Drivers of a mid-size car need their overhead functions in one place, within reach and usable by feel. We need an overhead console that hangs in the headliner between the sun visors. It carries a dome lamp (off, door, on), a reading lamp for each front seat, a faint night light on the gear lever, a sunroof dial, a hands-free microphone and a bin for glasses. When released, the bin comes down slowly by itself. It is pushed shut by hand and must not rattle.

The console fixes to a 0.8 mm steel roof bracket. Its openings can be punched to suit the console. The roof controller supplies a reference voltage, reads the dial as a fraction of it, and treats zero and full voltage as faults. Past the last sliding setting, the dial needs a momentary turn that returns by itself. Garages will fit ordinary filament bulbs, so the lamps must accept them. The cabin is dry, from -20 to 70 °C.

| Item | Target or limit |
|---|---|
| Yearly volume | 200,000 |
| Cost, ready to fit | at most EUR 18 |
| Room in plan | 215 x 330 mm |
| Depth below / above the bracket's underside | 70 / 15 mm |
| Mass | at most 700 g |
| Folded glasses | 135 x 50 x 35 mm |
| Bin opening | at least 60° |
| Bin release force | at most 15 N |
| Dial settings | closed, 7 slide, 5 tilt |
| Dial effort, whole temperature range | 20 to 60 mN m |
| Misuse | 50 N on the open bin's edge, 50 N on its release, 1.5 N m at either end of the dial |
| Supply | 12 V nominal, 9 to 16 V |
| Lamps | 10 W dome, 5 W each reading |

## Design

## What the loads come to

The hard cases are misuse, not daily use. A 50 N pull on the open bin acts 63 mm from its hinge. A dial forced with 1.5 N m puts 1500 / 20.5 = 73 N on a stop near the knob's rim. The lamps draw 20 W / 12 V = 1.7 A together.

## Fitting two deep things into 70 mm

The bin and the lamps both need depth, so they sit one behind the other in two wells of one frame. The frame is 195 mm wide and 60 mm deep to the bracket. The switch face lies 12 mm above the grille panel, so the 12 mm tall knob ends level with the grille.

| Choice | Alternative | Why it loses |
|---|---|---|
| Bin hinged 28 mm behind the door's front edge | Hinge at the front edge | At the same axis depth and 60°, the door hangs about 55 mm below the face, against 31 mm |
| Dial taps a resistor chain through pads on the lamp board | Bought potentiometer | Another bought part, against the EUR 18 aim; the board is there anyway |
| | One wire per setting | 13 signal wires instead of one |
| Switches drive transistors | Switches carry the lamps | A 5 W reading lamp draws 0.42 A and the chosen switch bears 0.5 A; cold filaments draw several times more |
| Lamps and controls in a separate module | Everything built into the frame | Faults would show only in the finished console |
| Hooks behind, clips in front, two screws | Clips only | The open bin's edge hangs under the rear fixings, so its pull would rest on spring force |

## Letting the glasses down

The front wall swings with the bin, so glasses cannot slide under anything. It runs on as two ears, which meet ribs in the well at 70°. The 50 N pull gives 50 x 63 / 35.7 = 88 N, or 44 N an ear, nearly in the plane of the ear.

Gravity and a torsion spring open the bin. A sector on it, 16 teeth of a 60-tooth wheel, drives an 11-tooth oil damper. Two foam stops press the shut bin against the latch hook, which overlaps by 2.3 mm. The leaf spring resists with about 2 N/mm. Release takes 3.4 mm x 2 N/mm x 23.5 / 37.5 = 4.3 N at the button.

## A dial that holds thirteen places and returns from one

The settings lie 18° apart. A sprung chisel drops into notches that meet in crests, so the dial cannot rest between two. At the crest the spring gives about 4.0 N, and 4.0 x tan(35° + 6° friction) x 9 mm = 31 mN m. With guide, bearing and wiper drag we expect about 50.

Past the last slide setting, a fixed peg winds a return spring over 54°. Its torque rises from 22 to 45 mN m, and the first of it adds to the last notch's own. Undamped, the dial would run on through the notches. Silicone damping grease fills the 0.125 mm gap round the knob's shaft: at 20 Pa s it adds 2πηr³L/h = 1.7 mN m per rad/s.

Because the controller compares the signal with its own reference, the 9 to 16 V swing does not matter.

## Lamps that garages will refit

The dome takes a festoon bulb, 11 x 41 mm, in two sprung clips. The reading lamps take wedge bulbs in quarter-turn holders. All come with LED bulbs on these standard bases. Each reading bowl leans 20° toward its seat. The lens levers off with a trim blade, because its four hooks have 45° backs.

## Pieces and processes

At 200,000 a year, moulds and progressive dies pay.

| Pieces | Material | Process and what it asks |
|---|---|---|
| Frame, bin | PC-ABS, coloured through | Injection moulded with side slides; 2 mm main walls, draft |
| Housing, grille | PC-ABS | Straight pull; the grille's barbs lie outside its outline |
| Knob, rocker, buttons | Translucent PC-ABS | Moulded and painted; parting line hidden behind the face |
| Latch | PC-ABS | Moulded, pulled along its axle |
| Carrier, rotor, hinge pins | Acetal | Moulded; slides well in bearings and guides |
| Detent plungers | PA6 | Moulded, pulled along the chisel edge |
| Lens, light guides | Clear PC | Moulded; lens gated on a hidden edge |
| Reflector | PC | Moulded, lacquered, aluminised; open bowls |
| Board | FR4 | Etched, hard gold under the wipers, soldered; circuit, sockets and all small parts but the heat sensors still to be laid out |
| Wipers | Phosphor bronze, gold plated | Progressive die |
| Leaf spring, roof and festoon clips | 301 spring steel | Progressive die; one thickness each |
| Wire springs | 301 and 304 stainless | Coiled |
| Microphone boot | EPDM | Pressed |
| Liner | Felt | Die cut |

Bulbs, holders, heat sensors, latching switches, damper, microphone, foam stops, screws and washers are bought. Dial and rocker each have a wiper, a plunger and a detent spring, of the same designs.

## Order of assembly

1. Stake the wipers on rotor and rocker, and hook the return spring into the knob. Solder heat sensors, switches and clips to the board; fit holders and wedge bulbs.
2. Grease the knob's shaft. With the housing face down, drop in knob, buttons, rocker, their springs and the rocker's plunger, then the carrier, light guides, the dial's spring and plunger, and the rotor.
3. Add the board and close with two screws. Screw on the reflector, fit the festoon bulb and test the module.
4. Stick the foam stops in the frame. Glue in the liner, put the spring on the bin and set the bin in open. Push in the hinge pins, snap in the damper, then fit latch and leaf spring.
5. Screw the module into the frame, the front two screws through the roof clips, and snap on the lens.
6. In the car, plug in, hook the rear, push up the front, drive two screws, plug in the microphone and snap on the grille, with boot and microphone already pressed in.

## Check against the brief

| Target | Verdict |
|---|---|
| 215 x 330 mm | Met: 195 x 302, over the pressed release button |
| 70 / 15 mm | Met with the bin shut: 60 / 12.5, to the roof screws' tips |
| 700 g | Met: 580 g |
| Glasses | Met: 150 mm between the hinge braces, 59 wide at 35 deep |
| 60° opening | Met: 70°; slow descent and freedom from rattle to be tested from -20 to 70 °C |
| Release at most 15 N | Met: about 4 N from the leaf spring, under 6 N at full travel; friction at the hook adds a little |
| 13 settings | Met mechanically; the resistor chain must be laid out to keep every signal off zero and full voltage, then voltages and the momentary signal tested |
| Dial 20 to 60 mN m | About 50 between settings when warm, to be tested. Missed on leaving the last slide setting for the momentary turn: the return spring brings it to about 75. Before release, that notch's outer flank must be made shallower and the return spring softer, as its 45 at the end of the turn leaves only 15 for drag; the two must be worked out together so that the dial still comes back. At -20 °C a PAO damping grease would stiffen to about 600 Pa s and add 50 at 1 rad/s; the silicone grease stiffens about threefold and adds 3 x 1.7 = 5. The total of about 55 between settings, close under the limit, and any creep onto the contacts are to be tested |
| 50 N on bin | To be tested; we estimate 25 MPa at the ears |
| 50 N on release | Probably missed at 70 °C, to be tested: the latch's axle should yield from about 62 N at room temperature, a thin margin. At 70 °C PC-ABS is at least a quarter weaker, which takes this below 50 N, so the axle must be made thicker |
| 1.5 N m on dial | To be tested; two webs tie the stops to the bearing |
| 9 to 16 V | To be tested |
| 10 W and 5 W lamps | Tracks must carry 1.7 A, and about 2 A at 16 V. Heat to be tested: we estimate 105 to 135 °C on the PC in room air, against a lasting limit of 120 °C, so in a hot cabin an undimmed lamp will probably exceed it. A heat sensor beside each bulb is there to dim it through its transistor before the PC reaches 120 °C. The sensor sits on the board, not on the PC, so the reading at which it must dim is to be found by test; the light left at 70 °C has to be measured, and the buyer asked whether it will do |
| EUR 18 | Not costed; served by shared pieces, snap fits, unpainted trim and the pad contacts |
| Dome switch, night light | Not shown: the rocker's three notches and two light guides are drawn; contact pads, LEDs and aim at the gear lever are to be worked out |
| Reach, use by feel | To be tried in the car |

Other weak spots, still open:

- **Bin walls:** the hidden ones are only 1.2 to 1.8 mm at their edges, and the ears are part of the 1.2 mm one. Moulded samples must prove that they fill.
- **Rotor fit:** two 0.09 mm crush ribs take up the play. At the worst moulding scatter, about 3° could return, so the ribs' height is to be settled against that scatter.
- **Dry dial:** if the grease is lost, we expect about 68 mN m, over the limit. A way to keep it in must be worked out before release. Grease also thins at 70 °C, so a released dial may overrun; this is to be tested.
- **Rocker contact:** tipping lifts the wiper's tip 0.26 mm. Its fingers are therefore bent down 18° and reach 0.61 mm below the lands; at 16° they would reach only 0.19 mm and lose touch. Contact is to be proved at both ends of travel. On the dial, the extra bend adds only 0.42 mm x 0.6 N/mm x 0.2 x 10.5 mm = 0.5 mN m of drag.

The model does not yet include the changes to the dial required above: it still has the steeper notch flank and the stiffer return spring. The latch's axle is still 3.8 mm thick.

design.py (build123d, millimetres) builds the pieces and their assembly, and ends with product, the parts list, where each made piece names the folder of its shop programs. Its other words: bodies: what moves as one, the first standing still; joins: how the copies of a body hold; joints: a tree, each at 0 in the pose drawn; after: joints that move first; holds_by: the pair that keeps a setting, or hand, or load; stops: copies that meet at the end of a range; couples: gears, screws, belts and cables; followers: pushed along until they touch; springs: their two ends; cables: drawn only; order: each copy with the way it comes from, and how far; show: about six seconds of the product at work; stands: false if it is held, hung or bolted down; mounted: what a wall, door or bench holds; hosted: borne by the machine named in part_of; bends: pressed aside as the other moves; part_of: the larger machine; carries: the load of its use; yearly: how many are made in a year; spec: the ratings, loads, sizes and flows of such a product; turn: leaves its place by turning. Part 1 of 2:

FILE: design.py
from functools import cache
from math import acos, asin, cos, degrees, hypot, pi, radians, sin, sqrt, tan

from build123d import *

# Pieces share one frame: origin at the dial's centre on the switch face, +y to the car's rear, +z down into the cabin.

WALL, DRAFT, RIB_DRAFT, SHUT_OFF = 2, 1, 0.5, 3
SIDES = (-1, 1)
FOOT = (Align.CENTER, Align.CENTER, Align.MIN)

# Frame
TOP, SKIRT, EDGE_R = 12, 5, 4
FLOOR, BIN_FLOOR = -32, -46  # depths of the two wells
BACK, ROOF_Z = FLOOR - WALL, BIN_FLOOR - WALL
HALF, WELL_HALF = 97.5, 87.5
FRAME_FRONT, FRONT_BOW = -95.5, 650
FRAME_REAR = 198  # rear end
FRONT_Y, FRONT_R = 60, 420  # the face falls away to the windscreen
REAR_Y, REAR_R, REAR_ANGLE = 129, 70, 56  # and curls up to the roof
LAMP_WELL, BIN_WELL = (-85, 89), (98.3, 188.2)

# Fixing to the roof's 0.8 mm bracket: hooked in behind, clipped in front, then screwed
SHEET, SCREW_SEAT = 0.8, ROOF_Z + 2.5
ROOF_SCREWS, TOWER_D = [(s * 62, 64) for s in SIDES], 17.4
ROOF_HOOKS, ROOF_HOOK_WINDOW = [(s * 50, 170) for s in SIDES], (22, 7.5)
CLIP_T, CLIP_R, CLIP_W, CLIP_RUN = 0.4, 2.4, 8, (2.7, 90, 10.5, -45, 0.5, 70, 6.5)  # for a slot 12 long; a run: flats and bend angles in turn

# Bin
DOOR_HALF, DOOR_Y, DOOR_END = 86.5, (100.4, 186.8), -19.5
BIN_HALF, BIN_FRONT, BIN_REAR, BIN_DEEP = 80.5, 103, 177, -36
SIDE_T, FRONT_T, REAR_T, EAR = 1.5, 1.2, 1.8, 5.4
PIVOT_Y, PIVOT_Z, BIN_SWING = 128, 3, 70
PIN_D, JOURNAL_D, PIN_SEAT, PIN_GRIP = 4, 5, 89.6, 11.2
PIN_CORE = 2, -3
MODULE, SECTOR_TEETH, PINION_TEETH, MESH_ANGLE = 0.8, 60, 11, -48
MESH = MODULE * (SECTOR_TEETH + PINION_TEETH) / 2 + 0.15
DAMPER_Y, DAMPER_Z = PIVOT_Y + MESH * cos(radians(MESH_ANGLE)), PIVOT_Z + MESH * sin(radians(MESH_ANGLE))
DAMPER_SEAT, DAMPER_HOOKS = 89.05, 9.5
WIRE, COIL_PITCH = 0.8, 0.85
COIL_R, COIL_TURNS, COIL_LEGS, COIL_X = 4.5, 4.4, (17.8, 55), 81.1
STOP_T, STOP = 2.6, Vector(BIN_FRONT + FRONT_T - PIVOT_Y, BIN_DEEP - PIVOT_Z).rotate(Axis.Z, BIN_SWING) + (PIVOT_Y, PIVOT_Z)  # y, z of the open bin's ears
STOP_TOP = PIVOT_Z + (STOP.X + STOP_T - 0.3 - PIVOT_Y) * tan(2 * pi * COIL_TURNS) + (COIL_R + WIRE / 2) / cos(2 * pi * COIL_TURNS)  # under the spring's leg
FELT, LINER_HALF, LINER_FRONT = 1, 74, 105.5
LINER_R, LINER_RUN = REAR_R - WALL - FELT, (REAR_Y - LINER_FRONT, -41, 1)
BUMPERS, BUMPER_Z = [(s * 77.5, BIN_REAR - 2) for s in SIDES], BIN_DEEP - 2
LATCH_Y, LATCH_Z, LATCH_HALF, LATCH_SWING = 162, -55, 10, 6
CATCH_R, CATCH_ANGLE, CATCH_DEPTH = 63, -35, 2.3  # about the bin's hinge
WINDOW_TOP, LATCH_BUTTON = -36.5, (195, 204, -32)  # the button's front, rear and face
LEAF_T, LEAF_R, LEAF_Z, LEAF_SCREW_X, HEEL = 0.4, 2, LATCH_Z - 2, 18.5, 23.5
LEAF_BAR, LEAF_TANG, LEAF_ROOT_R, LEAF_RUN = (46, 10), 8, 1.5, (11.5, 6, 17.3)

# Grille panel
STEP_FOOT, STEP_HEAD, SEAM_Z = 34, 43, 4.5
GRILLE_HALF, GROOVE_X = 87, 30
FIELD, FIELD_X, FIELD_Y = (48.5, 39.5), 58.8, 65.5
DOT_D, DOT_PITCH, DOT_COLUMNS, DOT_ROWS = 1.8, 2.55, 18, 17
MIC_X, MIC_Y, MIC_PITCH, BOOT, BOOT_H = 41.6, 63.3, 2.5, (15, 31.6), 4.5
MIC_Z = TOP - WALL - BOOT_H - 3.5
HOOK_W, HOOK_L, BARB = 8, 12, 1.2

# Lamps
BOW_Y, BOW_R = -33, 1530  # arc of the lens's rear edge, which the keys follow
LENS = Plane((0, -31, 0), x_dir=(1, 0, 0), z_dir=(0, -sin(radians(16)), cos(radians(16))))
LENS_GAP, LENS_RIM, SHELL = 0.9, 4, 1.5
OPTIC_X, OPTIC_Y, OPTIC_R = 58, -27.5, 19  # on the lens
BULB_X, BULB_Y, BULB_Z, FOCUS, AIM = 52.5, -60, -21.5, 5, 20  # each bowl leans out toward its seat
BOWL_HOLE, FACETS, FACET_RINGS = 13, 24, (4, *range(9, 28, 3))
DIFFUSER, DIFFUSER_Y, FLUTE, TROUGH_Y = (70, 39), -26.5, 2, -55
BULBS = [(s * BULB_X, BULB_Y) for s in SIDES]
BOWLS = [Location((s * BULB_X, BULB_Y, BULB_Z), (0, s * AIM, 0)) for s in SIDES]
REFLECTOR_SCREWS = [(s * 28, -67.5) for s in SIDES]
FESTOON_L, FESTOON_D, FESTOON_Y, FESTOON_Z = 41, 11, -44, -15
CONTACT_T, CONTACT_R, CONTACT_W, CONTACT_X, CONTACT_HOLE = 0.35, 2.1, 8, 18.9, 3
CONTACT_TAB, TAB_SLOT, CONTACT_FOOT, FOOT_SLOPE = (3.2, 7), (0.8, 7.6), 11.7, 10
CONTACT_RUN = CONTACT_TAB[0], 90 + FOOT_SLOPE, CONTACT_FOOT, -90 - FOOT_SLOPE, 15.6, 35, 3.2
TAB_X = CONTACT_X - (2 * CONTACT_R + CONTACT_T) * (1 + sin(radians(FOOT_SLOPE))) - CONTACT_FOOT * cos(radians(FOOT_SLOPE))
TABS = [(s * (TAB_X + CONTACT_T / 2), FESTOON_Y) for s in SIDES]
HOLDER_HOLE, HOLDER_KEY, SOCKET_L = 11.8, (15.6, 4), 7  # T10 twist-lock seat
SENSORS = [*[(s * (BULB_X - 10), BULB_Y) for s in SIDES], (0, FESTOON_Y - 8)]  # heat sensors on the board, one beside each bulb
LENS_HOOKS = [(y, LENS.origin.Z - (y - LENS.origin.Y) * LENS.z_dir.Y / LENS.z_dir.Z - HOOK_L) for y in (-39, -62)]
GRILLE_HOOKS = [(y, TOP - HOOK_L) for y in (56, 80)]

# Controls
KEY_X, KEY_L, KEY_R = 59, 43, 3
BUTTON_Y, BUTTON_W, BUTTON_TOP, BUTTON_TRAVEL = -20, 13, 2.6, 2.5
ROCKER_Y, ROCKER_W, ROCKER_TOP = 0.5, 19.4, 2
ROCKER_Z, ROCKER_SKIRT, ROCKER_SWING, ROCKER_DETENT_Y, ROCKER_WIPER_Y = -WALL - 1.5, 2, 8, -4, 4
BAR_RIB, BAR_RIB_H = (53, 1), 5
TUBES, TUBE_D = [(s * 30.5, -20.5) for s in SIDES], 8
KNOB_R, KNOB_TOP, KNOB_FACE, GRIP_W = 19, 12, 3.5, 12.5
RING_R, RING_H, MARK_R = 27.5, 2, 23.3
DIAL_STEP, DIAL_RANGE = 18, (-180, 90)
DETENTS = range(-7 * DIAL_STEP, DIAL_RANGE[1] + 1, DIAL_STEP)  # past the first, along the arc, the dial springs back

# Inside of the switches, whose guides, tracks and contacts are greased
DECK, SPACER_TOP, KNOB_END, HOUSING_END = -20, -17, -5, -24
BOARD_T, BOARD_HALF, BOARD_Y = 1.6, 84, (-72, 38)
BOARD_TOP = FLOOR + BOARD_T
SCREW_ROWS = (79, -38, BACK - CLIP_T), (29, -8, FLOOR), (79, 21, BACK)  # the middle pair closes the module, the others hold it in the frame
SCREW_HEADS = [(s * x, y, z) for x, y, z in SCREW_ROWS for s in SIDES]
SCREWS = [head[:2] for head in SCREW_HEADS]
CLIPS, BOARD_PEGS = SCREWS[:2], [(s * 26, 2) for s in SIDES]
SCREW_D, BOSS_D, PILOT_D, CLEAR_D = 2.9, 6.5, 2.3, 3.3
SWITCH_H, SWITCH_OUT, SWITCH_STEM, SWITCH_PINS = 8.2, 12.5, 3.3, (2.5, 5, 3, 2)
GUIDE_X, GUIDE_D, GUIDE_END = 12, 5.6, -42
KEY_SPRING, DETENT_SPRING = (7.9, 0.5, 12), (2.9, 0.35, 10)  # outside, wire, fitted length
KEY_SEAT = BUTTON_TOP - WALL - KEY_SPRING[2]
WIPER_T, WIPER_R, WIPER_W, WIPER_RUN = 0.2, 0.9, 6.5, (5, -18, 12, 50, 1.2)
WIPER_Z, WIPER_REACH, WIPER_TRACK, FINGER_PITCH = BOARD_TOP + 3.4, 17, 10.5, 4
PEG_D, PEG_X, PEG_PITCH = 1.4, 2.2, 3.2
PLUNGER, PLUNGER_L, NOSE_L, NOSE_R = (4, 3.3), 10, 2.2, 0.6
NOTCH, FLANK, TRACK_R, TRACK_W, TRACK_Z = 1.1, 35, 9, 2.6, WIPER_Z + WALL + 0.2
SPRING_SEAT = PLUNGER_L + DETENT_SPRING[2]  # over the root of a notch
RETURN_R, RETURN_TURNS, RETURN_LEG, RETURN_PEG_R, RETURN_PEG_D = 5.4, 4.25, 15.2, 10.5, 2.4
STOP_WEB, STOP_WEB_AT, STOP_WEB_TOP = (16, 1.6), (12.5, 2.8), KNOB_END - 0.8
ROD_D, ROD_FOOT, ROD_END, EYE_DEPTH = 4, 2.4, -1.5, 3
MIC_PLUG = 51.25, 32

BUTTONS = [Location((s * KEY_X, BUTTON_Y), s * degrees(KEY_X / BOW_R)) for s in SIDES]
KEYS = [place * Rot(Z=90 + s * 90) for place, s in zip(BUTTONS, SIDES)]  # each with its guide inboard
GUIDES = [key * Pos(GUIDE_X, 0) for key in KEYS]
ROCKER = Location((-KEY_X, ROCKER_Y), -degrees(KEY_X / BOW_R))
BIN_AXIS = Plane.YZ.shift_origin((0, PIVOT_Y, PIVOT_Z))
DAMPER_AXIS = Plane.YZ.shift_origin((0, DAMPER_Y, DAMPER_Z))
BACKLIGHTS = [*[(s * (KEY_X + 8), BUTTON_Y) for s in SIDES], (13 - KEY_X, -4), (13.2, 8.2)]  # under keys, rocker and knob
DIAL_PLUNGER, ROCKER_PLUNGER = Pos(0, -TRACK_R, TRACK_Z), ROCKER * Pos(0, ROCKER_DETENT_Y, DECK)
RETURN = Location((0, 0, KNOB_FACE - WALL - WIRE / 2), degrees(asin((RETURN_R + (WIRE + RETURN_PEG_D) / 2) / RETURN_PEG_R)) + 90 - DETENTS[0])
CATCH = Location((PIVOT_Y, PIVOT_Z), CATCH_ANGLE)  # in y and z
DIAL_WIPER = Location((-WIPER_REACH, -WIPER_TRACK, WIPER_Z - WIPER_T))
ROCKER_WIPER = Location((-WIPER_REACH, ROCKER_WIPER_Y, WIPER_Z - WIPER_T))


# Features that the mouldings share

def drafted(sketch, z0, z1, draft=DRAFT):
    """The sketch at z0, narrowing toward z1."""
    solid = Solid.extrude_taper(sketch.face(), (0, 0, abs(z1 - z0)), draft)
    return Pos(0, 0, z0) * (solid if z1 > z0 else solid.mirror(Plane.XY))


def rib(length, width, z0, z1, *places, r=0, draft=RIB_DRAFT, mode=Mode.ADD):
    """Drafted blocks or pockets, at full size at z0."""
    with BuildSketch() as plan:
        RectangleRounded(length, width, r) if r else Rectangle(length, width)
    with Locations(*places or [(0, 0)]):
        add(drafted(plan.sketch, z0, z1, draft), mode=mode)


def post(d, z0, z1, *places, draft=RIB_DRAFT, mode=Mode.ADD):
    """Drafted posts or cored holes, d across at z0."""
    with Locations(*places or [(0, 0)]), Locations(Location((0, 0, z0), (180 * (z1 < z0), 0, 0))):
        Cone(d / 2, d / 2 - abs(z1 - z0) * tan(radians(draft)), abs(z1 - z0), align=FOOT, mode=mode)


def pin(d, z0, z1, *places, mode=Mode.SUBTRACT):
    """Straight holes or pegs."""
    with Locations(*places or [(0, 0)]), Locations((0, 0, (z0 + z1) / 2)):
        Cylinder(d / 2, abs(z1 - z0), mode=mode)


def notches(length, *places):
    """V grooves for a detent plunger: the root along x, open toward +z."""
    with BuildPart() as cutter:
        with BuildSketch(Plane.YZ):
            Polygon((0, 0), *[(s * 3, 3 * tan(radians(FLANK))) for s in (1, -1)], align=None)
        extrude(amount=length / 2, both=True)
    with Locations(*places):
        add(cutter.part, mode=Mode.SUBTRACT)


def plunger_pocket(place, mouth):
    """The guide of a detent plunger and the seat of its spring, over the root of a notch."""
    rib(PLUNGER[0] + 0.2, PLUNGER[1] + 0.2, mouth, SPRING_SEAT, place, mode=Mode.SUBTRACT)


def stakes(wiper, staked):
    """Two pegs through a wiper's base, with their heads or as moulded."""
    pegs = [wiper * Pos(PEG_X, s * PEG_PITCH / 2) for s in SIDES]
    pin(PEG_D, WIPER_T, 0 if staked else -1.5, *pegs, mode=Mode.ADD)
    if staked:
        pin(PEG_D * sqrt(3), 0, -0.5, *pegs, mode=Mode.ADD)


def hooks(half, places):
    """Snap arms at both side edges of a panel, with outward barbs whose 45 degree backs let a trim blade lever the panel off."""
    with BuildPart() as arm:
        with BuildSketch(Plane.XZ):
            Polygon((-1.4, HOOK_L - 1), (-1, -3.7), (-0.1, -3.7), (BARB, -1.3), (BARB, 0.3 - BARB), (0.1, 0.2), (0, HOOK_L - 1), align=None)
        extrude(amount=HOOK_W, both=True)
        rib(6, HOOK_W, HOOK_L - 1, -4, draft=SHUT_OFF, mode=Mode.INTERSECT)
    with Locations(*[Location((s * half, y, z), 90 - s * 90) for s in SIDES for y, z in places]):
        add(arm.part)


def plan(half, front, rear, front_r, rear_r, bow=0):
    """An outline with round corners, and a front edge of radius bow."""
    with BuildSketch() as outline:
        with Locations((0, (front + rear) / 2)):
            Rectangle(2 * half, rear - front)
        if bow:
            with Locations((0, front + bow)):
                Circle(bow, mode=Mode.INTERSECT)
        corners = outline.vertices().group_by(Axis.Y)
        fillet(corners[0], front_r)
        fillet(outline.vertices().group_by(Axis.Y)[-1], rear_r)
    return outline.sketch


def lamp_plan(inset):
    return plan(WELL_HALF - inset, LAMP_WELL[0] + inset, LAMP_WELL[1] - inset, 13 - inset, max(1.2 - inset, 0.8), FRONT_BOW - inset)


def bin_plan(inset):
    return plan(WELL_HALF - inset, BIN_WELL[0] + inset, BIN_WELL[1] - inset, 4.5 - inset, 9.2 - inset)


@cache
def crown(inset):
    """All that lies behind the console's curved face."""
    with BuildPart() as body:
        with BuildSketch(Plane.YZ):
            with BuildLine():
                front = CenterArc((FRONT_Y, TOP - FRONT_R), FRONT_R - inset, 90, 30)
                rear = CenterArc((REAR_Y, TOP - REAR_R), REAR_R - inset, 90, -REAR_ANGLE)
                Line(front @ 0, rear @ 0)
                end = PolarLine(rear @ 1, 90, -REAR_ANGLE) @ 1
                Polyline(end, ((front @ 1).X, end.Y), front @ 1)
            make_face()
        extrude(amount=140, both=True)
    return body.part


@cache
def rim(inset):
    """The frame's outer form with its rounded edge, or the chamfered hollow behind it."""
    with BuildPart() as body:
        outline = plan(HALF - inset, FRAME_FRONT + inset, FRAME_REAR - inset, 23 - inset, 19 - inset, FRONT_BOW + 10 - inset)
        extrude(Pos(0, 0, -60) * outline, 80)
        add(crown(inset), mode=Mode.INTERSECT)
        if inset:
            chamfer(brow(body), 0.6 * (EDGE_R - inset))
        else:
            fillet(brow(body), EDGE_R)
    return body.part


def brow(body, above=-50):
    """The edges round the faces that look toward the cabin."""
    edges = [e for f in body.faces() if f.normal_at().Z > 0.3 and f.center().Z > above for e in f.edges()]
    return [e for e in edges if edges.count(e) == 1]


@cache
def step(inset):
    """All that lies behind the switch face, the ramp and the grille."""
    shift = inset * (hypot(TOP, STEP_HEAD - STEP_FOOT) - STEP_HEAD + STEP_FOOT) / TOP
    with BuildPart() as body:
        with BuildSketch(Plane.YZ) as side:
            Polygon((-130, -60), (130, -60), (130, TOP - inset), (STEP_HEAD + shift, TOP - inset), (STEP_FOOT + shift, -inset), (-130, -inset), align=None)
            fillet(side.vertices().sort_by(Axis.X)[3], 5 - inset)
            fillet(side.vertices().sort_by(Axis.X)[2], 4 + inset)
        extrude(amount=130, both=True)
    return body.part


def seam_plane(gap):
    """Across the ramp, where housing and grille meet."""
    return Plane((0, STEP_FOOT + (STEP_HEAD - STEP_FOOT) * SEAM_Z / TOP, SEAM_Z), z_dir=(0, STEP_HEAD - STEP_FOOT, TOP)).offset(gap)


def bow(inset, draft=DRAFT):
    """All that lies behind the lens's rear edge."""
    with BuildPart() as body:
        with Locations(Location((0, BOW_Y + BOW_R, -40), (0, 0, 90))):
            Cone(*[BOW_R - inset - z * tan(radians(draft)) for z in (-40, 20)], 60, align=FOOT)
    return body.part


def slab(inset, top, bottom):
    """A layer of the lens's outline, between two depths under its face."""
    with BuildPart() as body:
        extrude(Pos(0, 0, -40) * lamp_plan(inset), 50)
        split(bisect_by=LENS.offset(-top), keep=Keep.BOTTOM)
        split(bisect_by=LENS.offset(-bottom))
        add(bow(LENS_GAP - 0.3 - inset), mode=Mode.SUBTRACT)
    return body.part


def teeth(count, angles):
    """Involute teeth of 20 degrees on a disc at the root circle, with 0.1 of backlash each."""
    pitch = MODULE * count / 2
    base, root = pitch * cos(radians(20)), pitch - 1.25 * MODULE
    involute = lambda r: tan(a := acos(min(base / r, 1))) - a
    half = lambda r: degrees((pi * MODULE / 4 - 0.05) / pitch + involute(pitch) - involute(r))
    flank = [Vector(r, 0).rotate(Axis.Z, half(r)) for r in (root - 0.2, max(base, root), pitch, pitch + MODULE)]
    with BuildSketch(mode=Mode.PRIVATE) as tooth:
        with BuildLine():
            Line(flank[0], flank[1])
            ThreePointArc(*flank[1:])
            mirror(about=Plane.XZ)
            for end in flank[0], flank[-1]:
                Line(end, (end.X, -end.Y))
        make_face()
    with BuildSketch() as wheel:
        Circle(root)
        with Locations(*[Rot(Z=a) for a in angles]):
            add(tooth.sketch)
    return wheel.sketch


def strip(t, r, width, run):
    """Bent strip that starts along +x with its underside on z = 0; r is the bends' inner radius."""
    with BuildPart() as body:
        with BuildSketch(Plane.XZ):
            with BuildLine():
                flat = Line((0, t / 2), (run[0], t / 2))
                for angle, length in zip(run[1::2], run[2::2]):
                    bend = JernArc(flat @ 1, flat % 1, r + t / 2, angle)
                    flat = Line(bend @ 1, bend @ 1 + (bend % 1) * length)
            trace(line_width=t)
        extrude(amount=width / 2, both=True)
    return body.part


def coil(r, turns, legs):
    """A torsion spring along z with two straight legs."""
    with BuildPart() as spring:
        with BuildLine() as path:
            helix = Helix(COIL_PITCH, turns * COIL_PITCH, r)
            Line((r, -legs[0]), helix @ 0)
            Line(helix @ 1, helix @ 1 + Vector(0, legs[1]).rotate(Axis.Z, 360 * turns))
        with BuildSketch(Plane((r, -legs[0]), z_dir=(0, 1, 0))):
            Circle(WIRE / 2)
        sweep(path=path.wire())
    return spring.part


# Frame and bin

def side_cores(side):
    """The holes that a slide forms in one side wall of the frame."""
    with BuildPart() as cores:
        with BuildSketch(Plane.YZ.offset(side * (WELL_HALF - 1.5))):
            with Locations((PIVOT_Y, PIVOT_Z)):
                Circle(JOURNAL_D / 2 + 0.125)
            with Locations(*[(y, z - 2) for y, z in LENS_HOOKS + GRILLE_HOOKS]):
                Rectangle(HOOK_W + 2, 4)
            if side < 0:
                with Locations((DAMPER_Y, DAMPER_Z)):
                    Circle(5.5)
                    with GridLocations(2 * DAMPER_HOOKS, 0, 2, 1):
                        Rectangle(2.6, 4.2)
        extrude(amount=side * 16)
    return cores.part

def make_frame():
    with BuildPart() as frame:
        add(rim(0))
        for outline, floor, edge_r in (lamp_plan, FLOOR, 1.8), (bin_plan, BIN_FLOOR, 1):
            add(drafted(outline(0), TOP + 0.1, floor), mode=Mode.SUBTRACT)
            fillet(frame.edges(Select.NEW), edge_r)
        with BuildPart(mode=Mode.SUBTRACT):  # hollow behind, round the walls of the wells
            add([rim(WALL), Pos(0, 0, -SKIRT) * crown(0)])
            add([drafted(lamp_plan(-WALL), TOP, BACK), drafted(bin_plan(-WALL), TOP, ROOF_Z)], mode=Mode.SUBTRACT)
        # seats of the grille and of the housing's front; window behind the board
        rib(7, 2, FLOOR, TOP - WALL, *[(s * (WELL_HALF - 2.5), y) for s in SIDES for y in (48, 68)])
        rib(2, 7, FLOOR, TOP - WALL, *[(s * 20, LAMP_WELL[1] - 2.5) for s in SIDES])
        rib(2, 6, FLOOR, HOUSING_END - 0.2, *[(s * x, LAMP_WELL[0] + x**2 / FRONT_BOW / 2 + 2.5) for s in SIDES for x in (20, 55)])
        rib(2 * BOARD_HALF - 22, BOARD_Y[1] - BOARD_Y[0] - 2, FLOOR + 0.1, BACK - 0.1, (0, sum(BOARD_Y) / 2 - 0.5), r=4, mode=Mode.SUBTRACT)
        pin(CLEAR_D, BACK, FLOOR, *SCREWS[:2], *SCREWS[4:])
        # stops of the open bin, the right one with a notch for the spring's leg; seats of the bump stops
        rib(7, STOP_T, BIN_FLOOR, STOP_TOP + 1.8, *[(s * (BIN_HALF + 4.2), STOP.X + STOP_T / 2 - 0.1) for s in SIDES])
        rib(3.6, 3 * STOP_T, STOP_TOP + 1.8, STOP_TOP, (COIL_X + COIL_TURNS * COIL_PITCH, STOP.X + STOP_T / 2), draft=35, mode=Mode.SUBTRACT)
        post(9, BIN_FLOOR, BUMPER_Z, *BUMPERS, draft=DRAFT)
        post(5.4, ROOF_Z, BUMPER_Z - WALL, *BUMPERS, draft=DRAFT, mode=Mode.SUBTRACT)
        # to the roof: ribs that keep the clips straight, screw towers, hooks
        rib(1.5, 6, BACK, BACK - 2, *[(x + s * (CLIP_W / 2 + 0.9), y) for x, y in CLIPS for s in SIDES])
        post(TOWER_D, BACK, ROOF_Z, *ROOF_SCREWS, draft=DRAFT)
        post(TOWER_D - 2 * WALL, FLOOR, SCREW_SEAT, *ROOF_SCREWS, draft=DRAFT, mode=Mode.SUBTRACT)
        pin(4.8, ROOF_Z, SCREW_SEAT, *ROOF_SCREWS)
        with BuildPart(mode=Mode.PRIVATE) as hook:
            with BuildSketch(Plane.YZ):
                Polygon((-2.6, 0), (-2.4, -3), (5.5, -3), (5.5, -1.5), (0, -SHEET), (0, 0), align=None)
            extrude(amount=ROOF_HOOK_WINDOW[0] / 2 - 1, both=True)
        with Locations(*[(x, y, ROOF_Z) for x, y in ROOF_HOOKS]):
            Box(*ROOF_HOOK_WINDOW, WALL, align=(Align.CENTER, Align.MIN, Align.MIN), mode=Mode.SUBTRACT)
            add(hook.part)
        # latch: its window, the button's notch, sockets and the leaf spring's bosses
        for front, top in (LATCH_Y + 6, WINDOW_TOP), (LATCH_BUTTON[0] - 0.8, DOOR_END):
            rib(2 * LATCH_HALF + 1.4, 40, ROOF_Z - 1, top, (0, front + 20), mode=Mode.SUBTRACT)
        cheeks, bosses = ([(s * x, LATCH_Y) for s in SIDES] for x in (LATCH_HALF + 2, LEAF_SCREW_X))
        rib(2.6, LEAF_BAR[1], ROOF_Z, LEAF_Z, *cheeks)
        with BuildSketch(Plane.YZ):
            with Locations((LATCH_Y, LEAF_Z)):
                SlotCenterToCenter(4, 3.9, rotation=90)
        extrude(amount=LATCH_HALF + 4, both=True, mode=Mode.SUBTRACT)
        post(BOSS_D, ROOF_Z, LEAF_Z, *bosses)
        post(PILOT_D + 0.15, LEAF_Z, ROOF_Z + 0.8, *bosses, mode=Mode.SUBTRACT)
        for side in SIDES:
            add(side_cores(side), mode=Mode.SUBTRACT)
    return frame.part


def make_bin():
    with BuildPart() as tray:
        extrude(Pos(0, 0, DOOR_END) * plan(DOOR_HALF, *DOOR_Y, 3.5, 8), 40)
        add(crown(0), mode=Mode.INTERSECT)
        fillet(brow(tray), 0.8)
        add(crown(WALL), mode=Mode.SUBTRACT)
        with BuildPart():  # four walls
            with BuildSketch(Plane.YZ):
                Polygon((BIN_FRONT - 0.42, TOP), (BIN_FRONT, BIN_DEEP), (BIN_REAR, BIN_DEEP), (BIN_REAR + 0.42, TOP), align=None)
            extrude(amount=BIN_HALF, both=True)
            with BuildSketch(Plane.YZ):  # the front wall runs on as two ears, which meet the frame's stops
                Polygon((BIN_FRONT - 0.42, TOP), (BIN_FRONT, BIN_DEEP), (BIN_FRONT + FRONT_T, BIN_DEEP), (BIN_FRONT + FRONT_T + 0.42, TOP), align=None)
            extrude(amount=BIN_HALF + EAR, both=True)
            with BuildPart():  # fins, whose notches the latch catches in
                rib(1.6, 6, 0, BIN_DEEP, *[(x, BIN_REAR + 0.5) for x in (-8.4, -2.8, 2.8, 8.4)])
                with Locations(BIN_AXIS):
                    Cylinder(CATCH_R, 4 * LATCH_HALF, mode=Mode.INTERSECT)
            add(crown(WALL / 2), mode=Mode.INTERSECT)
            add(drafted(plan(BIN_HALF - SIDE_T, BIN_FRONT + FRONT_T, BIN_REAR - REAR_T, 1, 1), BIN_DEEP, TOP, RIB_DRAFT), mode=Mode.SUBTRACT)
        with BuildSketch(BIN_AXIS.offset(-BIN_HALF)):  # gear sector
            add(teeth(SECTOR_TEETH, [MESH_ANGLE + 360 * k / SECTOR_TEETH for k in range(-13, 3)]))
            Circle(MODULE * SECTOR_TEETH / 2 - 3, mode=Mode.SUBTRACT)
            Polygon((0, 0), *[Vector(50, 0).rotate(Axis.Z, MESH_ANGLE + a) for a in (-81, 15)], align=None, mode=Mode.INTERSECT)
        extrude(amount=-3)
        rib(4.4, 1.2, TOP - WALL / 2, PIVOT_Z - 6, *[(s * (BIN_HALF - 3.2), PIVOT_Y + 4 * t) for s in SIDES for t in SIDES])  # braces of the hinges
        ends = [Rot(Z=a) * Pos(0, s * PIVOT_Y, PIVOT_Z) * Rot(Y=90) for a, s in ((0, 1), (180, -1))]
        post(7.4, BIN_HALF, WELL_HALF - 0.5, *ends)
        pin(PIN_D + 0.1, BIN_HALF - 4, WELL_HALF, *ends)
        add(catch_core(), mode=Mode.SUBTRACT)
    return tray.part


def catch_core():
    """The notch in the bin's fins; its catching face points at the hinge."""
    inner, outer = ((CATCH * Pos(r, 0)).position for r in (CATCH_R - 3.4, CATCH_R + 2))
    with BuildPart() as core:
        with BuildSketch(Plane.YZ):
            Polygon(inner, outer, (FRAME_REAR + 30, outer.Y), (FRAME_REAR + 30, inner.Y + 6), (inner.X, inner.Y + 6), align=None)
        extrude(amount=LATCH_HALF + 1, both=True)
    return core.part


def make_liner():
    return strip(FELT, LINER_R, 2 * LINER_HALF, LINER_RUN)


def make_hinge_pin():
    r, tip = PIN_D / 2, -PIN_GRIP - 2.5
    with BuildPart() as hinge_pin:
        with BuildSketch(Plane.XZ):
            Polygon((0, 1.5), (0, tip), (r - 0.5, tip), (r + 0.4, tip + 2), (r + 0.4, -PIN_GRIP), (r, -PIN_GRIP),
                    (r, -2.5), (JOURNAL_D / 2, -2.5), (JOURNAL_D / 2, 0), (3.5, 0), (3.5, 1.5), align=None)
        revolve(axis=Axis.Z)
        with Locations((0, 0, tip)):  # the split nose, flat on two sides, springs through the bin's wall
            Box(1.6, 8, 9, align=FOOT, mode=Mode.SUBTRACT)
            with GridLocations(0, 5, 1, 2):
                Box(8, 2.2, -PIN_GRIP - tip, align=FOOT, mode=Mode.SUBTRACT)
        pin(PIN_CORE[0], 1.5, PIN_CORE[1])
    return hinge_pin.part


def make_torsion_spring():
    return coil(COIL_R, COIL_TURNS, COIL_LEGS)


def make_latch():
    front, rear, face, rest = LATCH_BUTTON[0] - LATCH_Y, LATCH_BUTTON[1] - LATCH_Y, LATCH_BUTTON[2] - LATCH_Z, WINDOW_TOP - LATCH_Z
    with BuildPart() as latch:  # a finger pushes the button up, and the hook swings away from the bin
        with BuildSketch() as side:
            Polygon((0, -1.3), (HEEL - 2.5, 1), (HEEL, -0.2), (HEEL + 2, 0.4), (front + 2.6, face - 3), (rear, face - 3), (rear, face),
                    (front, face), (front, rest), (17.5, rest), (3.5, 1.5), (0, 1.3), align=None)
            fillet(side.vertices().group_by(Axis.X)[-1], 1.2)
            Polygon((8.5, 2.2), (HEEL + 0.5, 3.2), (front - 1.8, rest - 2.2), (17.5, rest - 2.2), align=None, mode=Mode.SUBTRACT)
            with Locations(Pos(-LATCH_Y, -LATCH_Z) * CATCH * Pos(CATCH_R, 0)):  # shank, catching face and ramp
                Polygon((0.5, 0), (0.5, -25), (3, -24), (3, 5.1), (0.6, 5.1), (-CATCH_DEPTH, 0.6), (-CATCH_DEPTH, 0), align=None)
        extrude(amount=LATCH_HALF, taper=RIB_DRAFT)
        post(3.8, 0, LATCH_HALF + 3)
        mirror(about=Plane.XY)
    return latch.part


def make_leaf_spring():
    with BuildPart() as leaf:  # its bar, screwed down beside both sockets, shuts the latch's axle in
        add(strip(LEAF_T, LEAF_R, LEAF_TANG, LEAF_RUN))
        with BuildSketch():
            with Locations((LEAF_BAR[1] / 2, 0)):
                RectangleRounded(*LEAF_BAR[::-1], 1)
                with GridLocations(0, 2 * LEAF_SCREW_X, 1, 2):
                    Circle(CLEAR_D / 2, mode=Mode.SUBTRACT)
            with Locations((LEAF_BAR[1], 0)):  # the tang runs into the bar with a radius
                Rectangle(2 * LEAF_ROOT_R, LEAF_TANG + 2 * LEAF_ROOT_R)
            with Locations(*[(LEAF_BAR[1] + LEAF_ROOT_R, s * (LEAF_TANG / 2 + LEAF_ROOT_R)) for s in SIDES]):
                Circle(LEAF_ROOT_R, mode=Mode.SUBTRACT)
        extrude(amount=LEAF_T)
    return leaf.part


def make_roof_clip():
    with BuildPart() as clip:  # two sprung legs with shoulders, on a base that a screw holds to the frame
        add(strip(CLIP_T, CLIP_R, CLIP_W, CLIP_RUN))
        mirror(about=Plane.YZ)
        pin(CLEAR_D, 0, CLIP_T)
    return clip.part


# Grille and microphone

def make_grille():
    row_pitch = DOT_PITCH * sqrt(3) / 2
    dots = {(row, column): (FIELD_X + (column - DOT_COLUMNS / 2 + 0.75 - row % 2 / 2) * DOT_PITCH, FIELD_Y + (row - DOT_ROWS // 2) * row_pitch)
            for row in range(DOT_ROWS) for column in range(DOT_COLUMNS) if (row, column) not in ((0, DOT_COLUMNS - 1), (DOT_ROWS - 1, DOT_COLUMNS - 1))}
    with BuildPart() as grille:
        extrude(lamp_plan(WELL_HALF - GRILLE_HALF), TOP + 1)
        add(step(0), mode=Mode.INTERSECT)
        add(step(WALL), mode=Mode.SUBTRACT)
        split(bisect_by=seam_plane(0.15))
        with BuildPart(mode=Mode.SUBTRACT):  # two grooves set off the plain middle
            with Locations(*[(s * GROOVE_X, FIELD_Y, 0) for s in SIDES]):
                Box(0.8, 80, 30)
            add(step(0.7), mode=Mode.SUBTRACT)
        hooks(GRILLE_HALF, GRILLE_HOOKS)
        rib(2 * GROOVE_X, 1.2, TOP - WALL, TOP - 6, (0, FIELD_Y - 12), (0, FIELD_Y + 12))
        rib(BOOT[0] + 2.2, BOOT[1] + 2.2, TOP - WALL, TOP - WALL - BOOT_H, (MIC_X, MIC_Y), r=2.6)  # collar for the boot
        rib(BOOT[0] - 0.5, BOOT[1] - 0.5, TOP - WALL - BOOT_H, TOP - WALL, (MIC_X, MIC_Y), r=1.5, mode=Mode.SUBTRACT)
        with BuildSketch(Plane.XY.offset(TOP)):
            with Locations(*[(s * FIELD_X, FIELD_Y) for s in SIDES]):
                RectangleRounded(*FIELD, 4.5)
        extrude(amount=-0.3, mode=Mode.SUBTRACT)
        post(DOT_D + 0.3, TOP - 0.3, TOP - 0.9, *[(s * x, y) for x, y in dots.values() for s in SIDES], draft=35, mode=Mode.SUBTRACT)
        pin(DOT_D, TOP - WALL, TOP, *[dots[row, column] for row in range(1, 14) for column in range(4 + row % 2)])  # open to the microphone
    return grille.part


def make_boot():
    with BuildPart() as boot:
        rib(*BOOT, 0, -BOOT_H, r=1.5)
        post(14, -BOOT_H, -BOOT_H - 3.5)
        rib(BOOT[0] - 2.6, BOOT[1] - 2.6, 0, -2, r=1, mode=Mode.SUBTRACT)
        pin(6, 0, -BOOT_H)
        pin(9.2, -BOOT_H + 1, -BOOT_H - 3.5)  # grips a 9.7 mm capsule
    return boot.part


# Lamp module

@cache
def housing_face(inset):
    """All that lies behind the switch face and the tray of the lamps."""
    with BuildPart() as body:
        add(step(inset))
        with BuildPart(mode=Mode.SUBTRACT):
            with Locations(LENS.offset(-LENS_RIM - SHELL - inset)):
                Box(300, 240, 40, align=FOOT)
            add(bow(inset, SHUT_OFF), mode=Mode.SUBTRACT)
        with Locations((0, 0, -inset)):  # scale ring
            Cone(RING_R, KNOB_R + 3, RING_H, align=FOOT)
    return body.part


def make_housing():
    with BuildPart() as housing:
        add(drafted(lamp_plan(0.4), TOP, HOUSING_END) & housing_face(0))
        add(drafted(lamp_plan(2.4), HOUSING_END - 1, TOP) & housing_face(WALL), mode=Mode.SUBTRACT)
        split(bisect_by=seam_plane(-0.15), keep=Keep.BOTTOM)
        split(bisect_by=Plane((0, STEP_HEAD, 0), z_dir=(0, -1, tan(radians(DRAFT)))))
        with BuildPart():
            post(BOSS_D + 0.3, 0, SPACER_TOP, *SCREWS)
            add(housing_face(WALL / 2), mode=Mode.INTERSECT)
        post(PILOT_D + 0.15, SPACER_TOP, -WALL, *SCREWS, mode=Mode.SUBTRACT)
        with BuildSketch(Plane.XY.offset(-4)):
            with Locations(*BUTTONS):
                RectangleRounded(KEY_L + 0.8, BUTTON_W + 0.8, KEY_R + 0.4)
            with Locations(ROCKER):
                RectangleRounded(KEY_L + 1.2, ROCKER_W + 0.8, KEY_R + 0.4)
            with Locations(*TUBES):
                Circle(TUBE_D / 2 + 0.1)
            Circle(KNOB_R + 0.4)
        extrude(amount=8, mode=Mode.SUBTRACT)
        # rib behind the narrow bar that the rocker's front axle bears on
        rib(*BAR_RIB, -WALL, -WALL - BAR_RIB_H, BUTTONS[0] * Pos(0, (BUTTON_W + 0.8 + BAR_RIB[1]) / 2))
        with BuildSketch(Plane.XY.offset(HOUSING_END)):  # room for the reflector and the lens's hooks
            with Locations((0, TROUGH_Y - 0.5)):
                RectangleRounded(2 * OPTIC_X + 42, 43, 20)
        extrude(amount=-HOUSING_END, mode=Mode.SUBTRACT)
        rib(7.8, HOOK_W + 2, HOUSING_END, 0, *[(s * WELL_HALF, y) for s in SIDES for y, z in LENS_HOOKS], mode=Mode.SUBTRACT)
        # the dial's scale
        marks = {a: Rot(Z=a - 90) * Pos(MARK_R, 0, (RING_R - MARK_R) * RING_H / (RING_R - KNOB_R - 3)) for a in DETENTS if a % 90 or a == -90}
        for a, mark in marks.items():
            pin(2.6 if a == DETENTS[0] else 1.5, -0.5, 1, mark)
        with BuildSketch(Plane.XY.offset(1)):
            SlotArc(Edge.make_circle(MARK_R, start_angle=103, end_angle=132), 0.9)
        extrude(amount=2, mode=Mode.SUBTRACT)
    return housing.part

def make_carrier():
    forks = [ROCKER * Pos(0, s * (ROCKER_W / 2 + 1.4)) for s in SIDES]
    stop_z = ROCKER_Z - (KEY_L / 2) * sin(radians(ROCKER_SWING)) - ROCKER_SKIRT * cos(radians(ROCKER_SWING))
    key_stop, bearing_top, mouth = BUTTON_TOP - WALL - BUTTON_TRAVEL, -3.5, NOTCH + 0.4
    with BuildPart() as carrier:
        with BuildSketch(Plane.XY.offset(DECK)):
            with Locations((0, -1.5)):
                RectangleRounded(2 * BOARD_HALF - 1.5, 55, 4)
            with Locations(*[(x, y + 5) for x, y in SCREWS[:2]]):
                SlotCenterToCenter(10, 8.5, rotation=90)
            with Locations(*BACKLIGHTS):
                Circle(2, mode=Mode.SUBTRACT)
        extrude(amount=-WALL)
        post(BOSS_D + 0.3, DECK, SPACER_TOP, *SCREWS)
        post(BOSS_D + 0.3, DECK - WALL, BOARD_TOP, *SCREWS, draft=DRAFT)
        post(CLEAR_D + 0.4, BOARD_TOP, SPACER_TOP, *SCREWS, mode=Mode.SUBTRACT)
        post(3.8, DECK - WALL, BOARD_TOP, *BOARD_PEGS)
        post(2.4, BOARD_TOP, FLOOR - 0.8, *BOARD_PEGS, draft=DRAFT)
        # light tubes
        post(TUBE_D + 0.35, DECK, 0, *TUBES)
        post(TUBE_D, DECK - WALL, BOARD_TOP + ROD_FOOT + 0.05, *TUBES)
        post(TUBE_D - 2.6, 0, -EYE_DEPTH, *TUBES, mode=Mode.SUBTRACT)
        post(ROD_D + 0.25, BOARD_TOP + ROD_FOOT, -EYE_DEPTH, *TUBES, mode=Mode.SUBTRACT)
        # keys: long guides, stops that take a hard push off the switches, seats of the springs
        post(GUIDE_D + 3, DECK, key_stop, *GUIDES)
        post(GUIDE_D + 2.6, DECK - WALL, GUIDE_END, *GUIDES)
        post(GUIDE_D + 0.2, key_stop, GUIDE_END, *GUIDES, mode=Mode.SUBTRACT)
        rib(2, 6, DECK, key_stop, *[key * Pos(-15, 0) for key in KEYS])
        post(9.6, DECK, KEY_SEAT, *BUTTONS)
        post(6.7, KEY_SEAT, DECK - WALL, *BUTTONS, mode=Mode.SUBTRACT)
        rib(10, 10, DECK - WALL, DECK - WALL + 0.6, *BUTTONS, mode=Mode.SUBTRACT)
        # dial: bearing, detent, the peg that the return spring meets, end stops
        post(13, DECK, bearing_top)
        rib(7, 8, DECK, bearing_top, (0, 0.8 - TRACK_R), r=1)
        rib(6.6, 5.8, DECK - WALL, TRACK_Z + mouth, (0, -TRACK_R), r=1)
        webs = [Rot(Z=s * 45 - 90) * Pos(STOP_WEB_AT[0], -s * STOP_WEB_AT[1]) for s in SIDES]  # they tie the end stops to the bearing
        rib(*STOP_WEB, DECK, STOP_WEB_TOP, *webs)
        post(9.45, bearing_top, DECK - WALL, mode=Mode.SUBTRACT)
        plunger_pocket(DIAL_PLUNGER, mouth)
        post(RETURN_PEG_D, bearing_top, bearing_top + 2.2, (0, -RETURN_PEG_R))
        with BuildSketch(Plane.XY.offset(DECK)):
            Circle(KNOB_R + 2.8)
            Circle(KNOB_R + 0.6, mode=Mode.SUBTRACT)
            Polygon((0, -2.1), (-30, -32.1), (30, -32.1), align=None, mode=Mode.INTERSECT)
        extrude(amount=-DECK - WALL - 0.3, taper=RIB_DRAFT)
        # rocker: forks, end stops, detent track, slot for the wiper
        rib(8, 2.2, DECK, -WALL - 0.2, *forks)
        with BuildSketch(Plane(ROCKER * Plane.XZ.location)):
            with Locations((0, ROCKER_Z + 1.8)):
                SlotCenterToCenter(4, 3.2, rotation=90)
        extrude(amount=ROCKER_W / 2 + 3, both=True, mode=Mode.SUBTRACT)
        rib(3, 6, DECK, stop_z, *[ROCKER * Pos(s * (KEY_L / 2 - 0.5), ROCKER_DETENT_Y) for s in SIDES])
        rib(10, 4, -0.1, NOTCH, ROCKER_PLUNGER)
        notches(5, *[ROCKER * Pos(0, ROCKER_DETENT_Y, ROCKER_Z) * Rot(Y=a) * Pos(0, 0, DECK - ROCKER_Z) * Rot(Z=90) for a in (-ROCKER_SWING, 0, ROCKER_SWING)])
        rib(24, 8.6, DECK + 0.1, DECK - WALL - 0.1, ROCKER * Pos(-8, ROCKER_WIPER_Y), r=1, mode=Mode.SUBTRACT)
    return carrier.part


def cap(width, top, end):
    """A key's hollow cap, from its end behind the face up to its top."""
    with BuildPart() as body:
        rib(KEY_L + 0.1, width + 0.1, end, top, r=KEY_R, draft=DRAFT)
        fillet(body.edges().group_by(Axis.Z)[-1], 0.9)
        rib(KEY_L - 3, width - 3, end, top - WALL, r=1.5, draft=DRAFT, mode=Mode.SUBTRACT)
    return body.part


def make_button():
    stem = BOARD_TOP + SWITCH_OUT
    with BuildPart() as button:
        add(cap(BUTTON_W, BUTTON_TOP, -WALL - 1.2))
        rib(2.4, 6, -WALL - 1.2, -WALL, *[(s * KEY_L / 2, 0) for s in SIDES])  # stop lugs
        with BuildPart():  # a long guide of cross section keeps it from cocking
            rib(GUIDE_D + 0.4, 1.8, BUTTON_TOP - WALL, GUIDE_END, *[Location((GUIDE_X, 0), a) for a in (0, 90)])
            post(GUIDE_D, BUTTON_TOP - WALL, GUIDE_END, (GUIDE_X, 0), mode=Mode.INTERSECT)
        post(6.4, BUTTON_TOP - WALL, stem - 1.6)
        post(2.8, stem, BUTTON_TOP - WALL, mode=Mode.SUBTRACT)
        with Locations((0, 0, stem - 1.6)):  # socket with four crush ribs for the switch's 3.3 mm stem
            Box(SWITCH_STEM + 0.1, SWITCH_STEM + 0.1, 1.6, align=FOOT, mode=Mode.SUBTRACT)
            with PolarLocations(SWITCH_STEM / 2 + 0.4, 4):
                Cylinder(0.5, 1.6, align=FOOT)
    return button.part


def make_rocker(staked=True):
    under, mouth = ROCKER_TOP - WALL, NOTCH + 0.8
    with BuildPart() as rocker:
        add(cap(ROCKER_W, ROCKER_TOP, ROCKER_Z - ROCKER_SKIRT))
        with BuildPart(mode=Mode.SUBTRACT):  # finger dishes
            with BuildSketch(Plane((14.5, 0, ROCKER_TOP + 15.1))):
                Ellipse(16, 25)
                split(bisect_by=Plane.YZ)
            revolve(axis=Axis((14.5, 0, ROCKER_TOP + 15.1), (0, 1, 0)))
            mirror(about=Plane.YZ)
        pin(3, ROCKER_W / 2 - 1, ROCKER_W / 2 + 2.5, *[Location((0, 0, ROCKER_Z), (s * 90, 0, 90)) for s in SIDES], mode=Mode.ADD)  # axles
        rib(6.8, 6, under, DECK + mouth, (0, ROCKER_DETENT_Y), r=1)
        plunger_pocket(Pos(0, ROCKER_DETENT_Y, DECK), mouth)
        rib(2.8, WIPER_W + 0.6, under, WIPER_Z, (PEG_X - WIPER_REACH, ROCKER_WIPER_Y))  # leg for the wiper
        rib(5.6, 1.6, under, WIPER_Z + 3, (PEG_X - WIPER_REACH + 1.8, ROCKER_WIPER_Y))
        stakes(ROCKER_WIPER, staked)
    return rocker.part


def rotor_stem(play):
    """The rotor's stem, or the knob's socket for it; their flats touch."""
    with BuildSketch() as section:
        Circle(3 + play)
        with Locations((0, 3.2)):
            Rectangle(8, 2, mode=Mode.SUBTRACT)
    return section.sketch


def make_knob():
    flank_r = 130
    with BuildPart() as knob:
        post(2 * KNOB_R + 0.1, -1.9, KNOB_TOP, draft=DRAFT)
        with Locations((0, 0, KNOB_TOP - 60)):
            Sphere(60, rotation=(90, 0, 0), mode=Mode.INTERSECT)
        with BuildPart(mode=Mode.SUBTRACT):  # two scoops leave the grip bar
            with BuildSketch(Plane.XZ) as scoop:
                Polygon((GRIP_W / 2, KNOB_FACE + 0.7), (KNOB_R + 3, KNOB_FACE - 0.7), (KNOB_R + 3, KNOB_TOP + 1), (GRIP_W / 2 - 1, KNOB_TOP + 1), align=None)
                fillet(scoop.vertices().sort_by(Axis.X)[1], 2.2)
            revolve(axis=Axis((GRIP_W / 2 - flank_r, 0, 0), (0, 0, 1)))
            mirror(about=Plane.YZ)
        fillet(brow(knob, 8), 1.8)
        pin(2 * KNOB_R + 5, -1.9, -0.3, mode=Mode.ADD)  # flange, stop lug and rests of the return spring's legs
        post(2 * KNOB_R + 0.1, -1.9, KNOB_END, draft=DRAFT)
        rib(3.4, 3, -1.9, KNOB_END, Rot(Z=135) * Pos(KNOB_R + 0.7, 0))
        post(2 * KNOB_R - 4.2, KNOB_END, KNOB_FACE - WALL, draft=DRAFT, mode=Mode.SUBTRACT)
        rib(6.4, 31, KNOB_FACE - WALL, KNOB_TOP - 4, r=2, draft=3, mode=Mode.SUBTRACT)
        rest = RETURN_R + WIRE / 2 + 0.7, RETURN_LEG - 0.6
        rib(1.4, 5, WIRE / 2, KNOB_END - RETURN.position.Z, RETURN * Pos(rest[0], -rest[1]), RETURN * Rot(Z=360 * RETURN_TURNS) * Pos(rest))
        # shaft: silicone damping grease (20 Pa s at 23 C) fills its bearing, so that the dial springs back to the large dot and no further
        post(9.4, KNOB_TOP - 4, DECK - WALL)
        add(drafted(rotor_stem(0.1), DECK - WALL, KNOB_TOP - 2.5, RIB_DRAFT), mode=Mode.SUBTRACT)
        with BuildSketch(Plane.XY.offset(KNOB_TOP - 2.3)):  # index
            with Locations((0, -13)):
                SlotOverall(5, 1, rotation=90)
        extrude(amount=3, mode=Mode.SUBTRACT)
    return knob.part


def make_rotor(staked=True):
    with BuildPart() as rotor:
        with BuildSketch(Plane.XY.offset(WIPER_Z)):
            Circle(TRACK_R + TRACK_W / 2)
            with Locations((PEG_X - WIPER_REACH, -WIPER_TRACK)):
                RectangleRounded(5, WIPER_W + 1, 1)
            SlotCenterPoint(((PEG_X - WIPER_REACH) / 2, -WIPER_TRACK / 2), (0, 0), 4.6)
        extrude(amount=WALL)
        with BuildSketch(Plane.XY.offset(WIPER_Z + WALL)):  # detent track, whose notches meet in crests
            Circle(TRACK_R + TRACK_W / 2)
            Circle(TRACK_R - TRACK_W / 2, mode=Mode.SUBTRACT)
        extrude(amount=TRACK_Z + NOTCH - WIPER_Z - WALL)
        notches(TRACK_W + 2, *[Rot(Z=-90 - a) * Pos(TRACK_R, 0, TRACK_Z) for a in DETENTS])
        post(8, WIPER_Z + WALL, DECK - WALL)
        add(drafted(rotor_stem(0), DECK - WALL, DECK + 7, RIB_DRAFT))
        post(0.9, DECK - WALL, DECK + 5, *[Rot(Z=s * 45) * Pos(0, -2.74) for s in SIDES])  # crush ribs press the flats together
        pin(7.5, WIPER_Z, BOARD_TOP + 0.1, mode=Mode.ADD)  # shoulder and pilot in the board
        pin(4.8, BOARD_TOP + 0.1, FLOOR, mode=Mode.ADD)
        post(2.8, FLOOR, DECK + 5.5, mode=Mode.SUBTRACT)
        stakes(DIAL_WIPER, staked)
    return rotor.part


def make_wiper():
    with BuildPart() as wiper:
        add(strip(WIPER_T, WIPER_R, WIPER_W, WIPER_RUN))
        with BuildSketch():
            with Locations((WIPER_RUN[0] + 12, 0)):
                SlotOverall(25, 2 * FINGER_PITCH - WIPER_W)
        extrude(amount=5, both=True, mode=Mode.SUBTRACT)
        pin(PEG_D + 0.1, -1, 1, *[(PEG_X, s * PEG_PITCH / 2) for s in SIDES])
    return wiper.part


def make_coil_spring(d, wire, length):
    with BuildPart() as spring:
        pin(d, 0, length, mode=Mode.ADD)
        pin(d - 2 * wire, 0, length)
    return spring.part


def make_plunger():
    apex = NOSE_R / cos(radians(FLANK)) - NOSE_R * hypot(1, (NOSE_L + 0.2) / (PLUNGER[0] / 2))
    with BuildPart() as plunger:  # its origin is the root of the notch that its chisel nose lies in
        with BuildSketch(Plane.XZ) as nose:
            Polygon((0, apex), (PLUNGER[0] / 2, NOSE_L), (-PLUNGER[0] / 2, NOSE_L), align=None)
            fillet(nose.vertices().sort_by(Axis.Y)[0], NOSE_R)
        extrude(amount=PLUNGER[1] / 2, both=True)
        rib(*PLUNGER, NOSE_L, PLUNGER_L)
    return plunger.part


def make_return_spring():
    return coil(RETURN_R, RETURN_TURNS, (RETURN_LEG, RETURN_LEG)).mirror(Plane.XY)  # left-handed, so that the dial winds it tighter


def make_light_guide():
    with BuildPart() as guide:  # it stands on the board, over an LED
        pin(ROD_D + 2, 0, ROD_FOOT, mode=Mode.ADD)
        post(ROD_D, ROD_FOOT, ROD_END - BOARD_TOP)
        fillet(guide.edges().sort_by(Axis.Z)[-1], 1.6)
        pin(3.2, 0, 1.2)
    return guide.part


def make_lens():
    with BuildPart() as lens:
        add(slab(LENS_GAP, 0, WALL))
        add(slab(LENS_GAP + 2, WALL, LENS_RIM) - slab(LENS_GAP + 3.4, 0, LENS_RIM + 1))
        hooks(WELL_HALF - LENS_GAP, LENS_HOOKS)
        with BuildPart(mode=Mode.PRIVATE) as optic:  # a convex lens inside a bead
            with BuildSketch(Plane.XZ):
                with BuildLine():
                    TangentArc((0, 1), (OPTIC_R - 0.5, 0.1), tangent=(1, 0))
                    SagittaArc((OPTIC_R - 0.5, 0.1), (OPTIC_R + 2.5, -0.1), 0.8)
                    Polyline((OPTIC_R + 2.5, -0.1), (0, -0.1), (0, 1))
                make_face()
            revolve(axis=Axis.Z)
        with Locations(LENS), Locations(*[(s * OPTIC_X, OPTIC_Y) for s in SIDES]):
            add(optic.part)
        with Locations(LENS), Locations((0, DIFFUSER_Y, -WALL - 1.4)), GridLocations(FLUTE, 0, DIFFUSER[0] // FLUTE, 1):
            Cylinder(1.7, DIFFUSER[1], rotation=(90, 0, 0), mode=Mode.SUBTRACT)  # flutes spread the dome light
    return lens.part


def bowl_back(wall):
    """The smooth outside of a reading lamp's bowl, about the bulb's centre."""
    with BuildPart() as body:
        with BuildSketch(Plane.XZ):
            with BuildLine():
                curve = Bezier((0, -FOCUS - wall), (14, -FOCUS - wall), (28, 14**2 / (FOCUS + wall / 3) - FOCUS - wall))
                Polyline(curve @ 1, (0, (curve @ 1).Y), curve @ 0)
            make_face()
        revolve(axis=Axis.Z)
    return body.part


def trough(inset):
    """The dome lamp's trough, grown by a wall's thickness when inset is negative."""
    with BuildPart() as body:
        rib(DIFFUSER[0] - 2 * inset, 39.5 - 2 * inset, 0, -30, (0, TROUGH_Y), r=2 - inset, draft=2)
        with Locations((0, FESTOON_Y - 2, 26)):
            Cylinder(51 - inset, 100, rotation=(0, 90, 0), mode=Mode.INTERSECT)
    return body.part


def make_reflector():
    with BuildPart() as facets:  # on a paraboloid
        for r in FACET_RINGS:
            with BuildSketch(Plane.XY.offset(r**2 / FOCUS / 4 - FOCUS)):
                RegularPolygon(r, FACETS)
        loft(ruled=True)
    with BuildPart() as reflector:
        add([trough(-SHELL), *[place * bowl_back(SHELL) for place in BOWLS]])
        split(bisect_by=LENS.offset(-LENS_RIM - 0.5), keep=Keep.BOTTOM)
        add(slab(LENS_GAP, LENS_RIM, LENS_RIM + SHELL))
        post(BOSS_D - 0.3, BOARD_TOP + 12, BOARD_TOP, *REFLECTOR_SCREWS)
        add([trough(0), *[place * facets.part for place in BOWLS]], mode=Mode.SUBTRACT)
        post(PILOT_D + 0.15, BOARD_TOP, BOARD_TOP + 8.5, *REFLECTOR_SCREWS, mode=Mode.SUBTRACT)
        with BuildSketch():  # room for the bulbs, the lens's hooks and the festoon clips
            with Locations(*BULBS):
                Circle(BOWL_HOLE / 2)
            with Locations(*[(s * WELL_HALF, y) for s in SIDES for y, z in LENS_HOOKS]):
                Rectangle(7.4, HOOK_W + 1)
            with Locations(*[(s * (CONTACT_X + 1), FESTOON_Y) for s in SIDES]):
                Rectangle(5, CONTACT_W + 3)
        extrude(amount=FLOOR, mode=Mode.SUBTRACT)
    return reflector.part


def make_festoon_clip():
    with BuildPart() as clip:  # a soldered tab, a heel that bears on the board, and a blade whose hole takes the point of an SV8.5 cap
        add(strip(CONTACT_T, CONTACT_R, CONTACT_W, CONTACT_RUN))
        with BuildSketch():
            Rectangle(2 * CONTACT_TAB[0], CONTACT_W)
            Rectangle(2 * CONTACT_TAB[0], CONTACT_TAB[1], mode=Mode.SUBTRACT)
            with Locations((CONTACT_TAB[0] + FESTOON_Z - BOARD_TOP, 0)):
                Circle(CONTACT_HOLE / 2)
        extrude(amount=CONTACT_X, mode=Mode.SUBTRACT)
    return clip.part
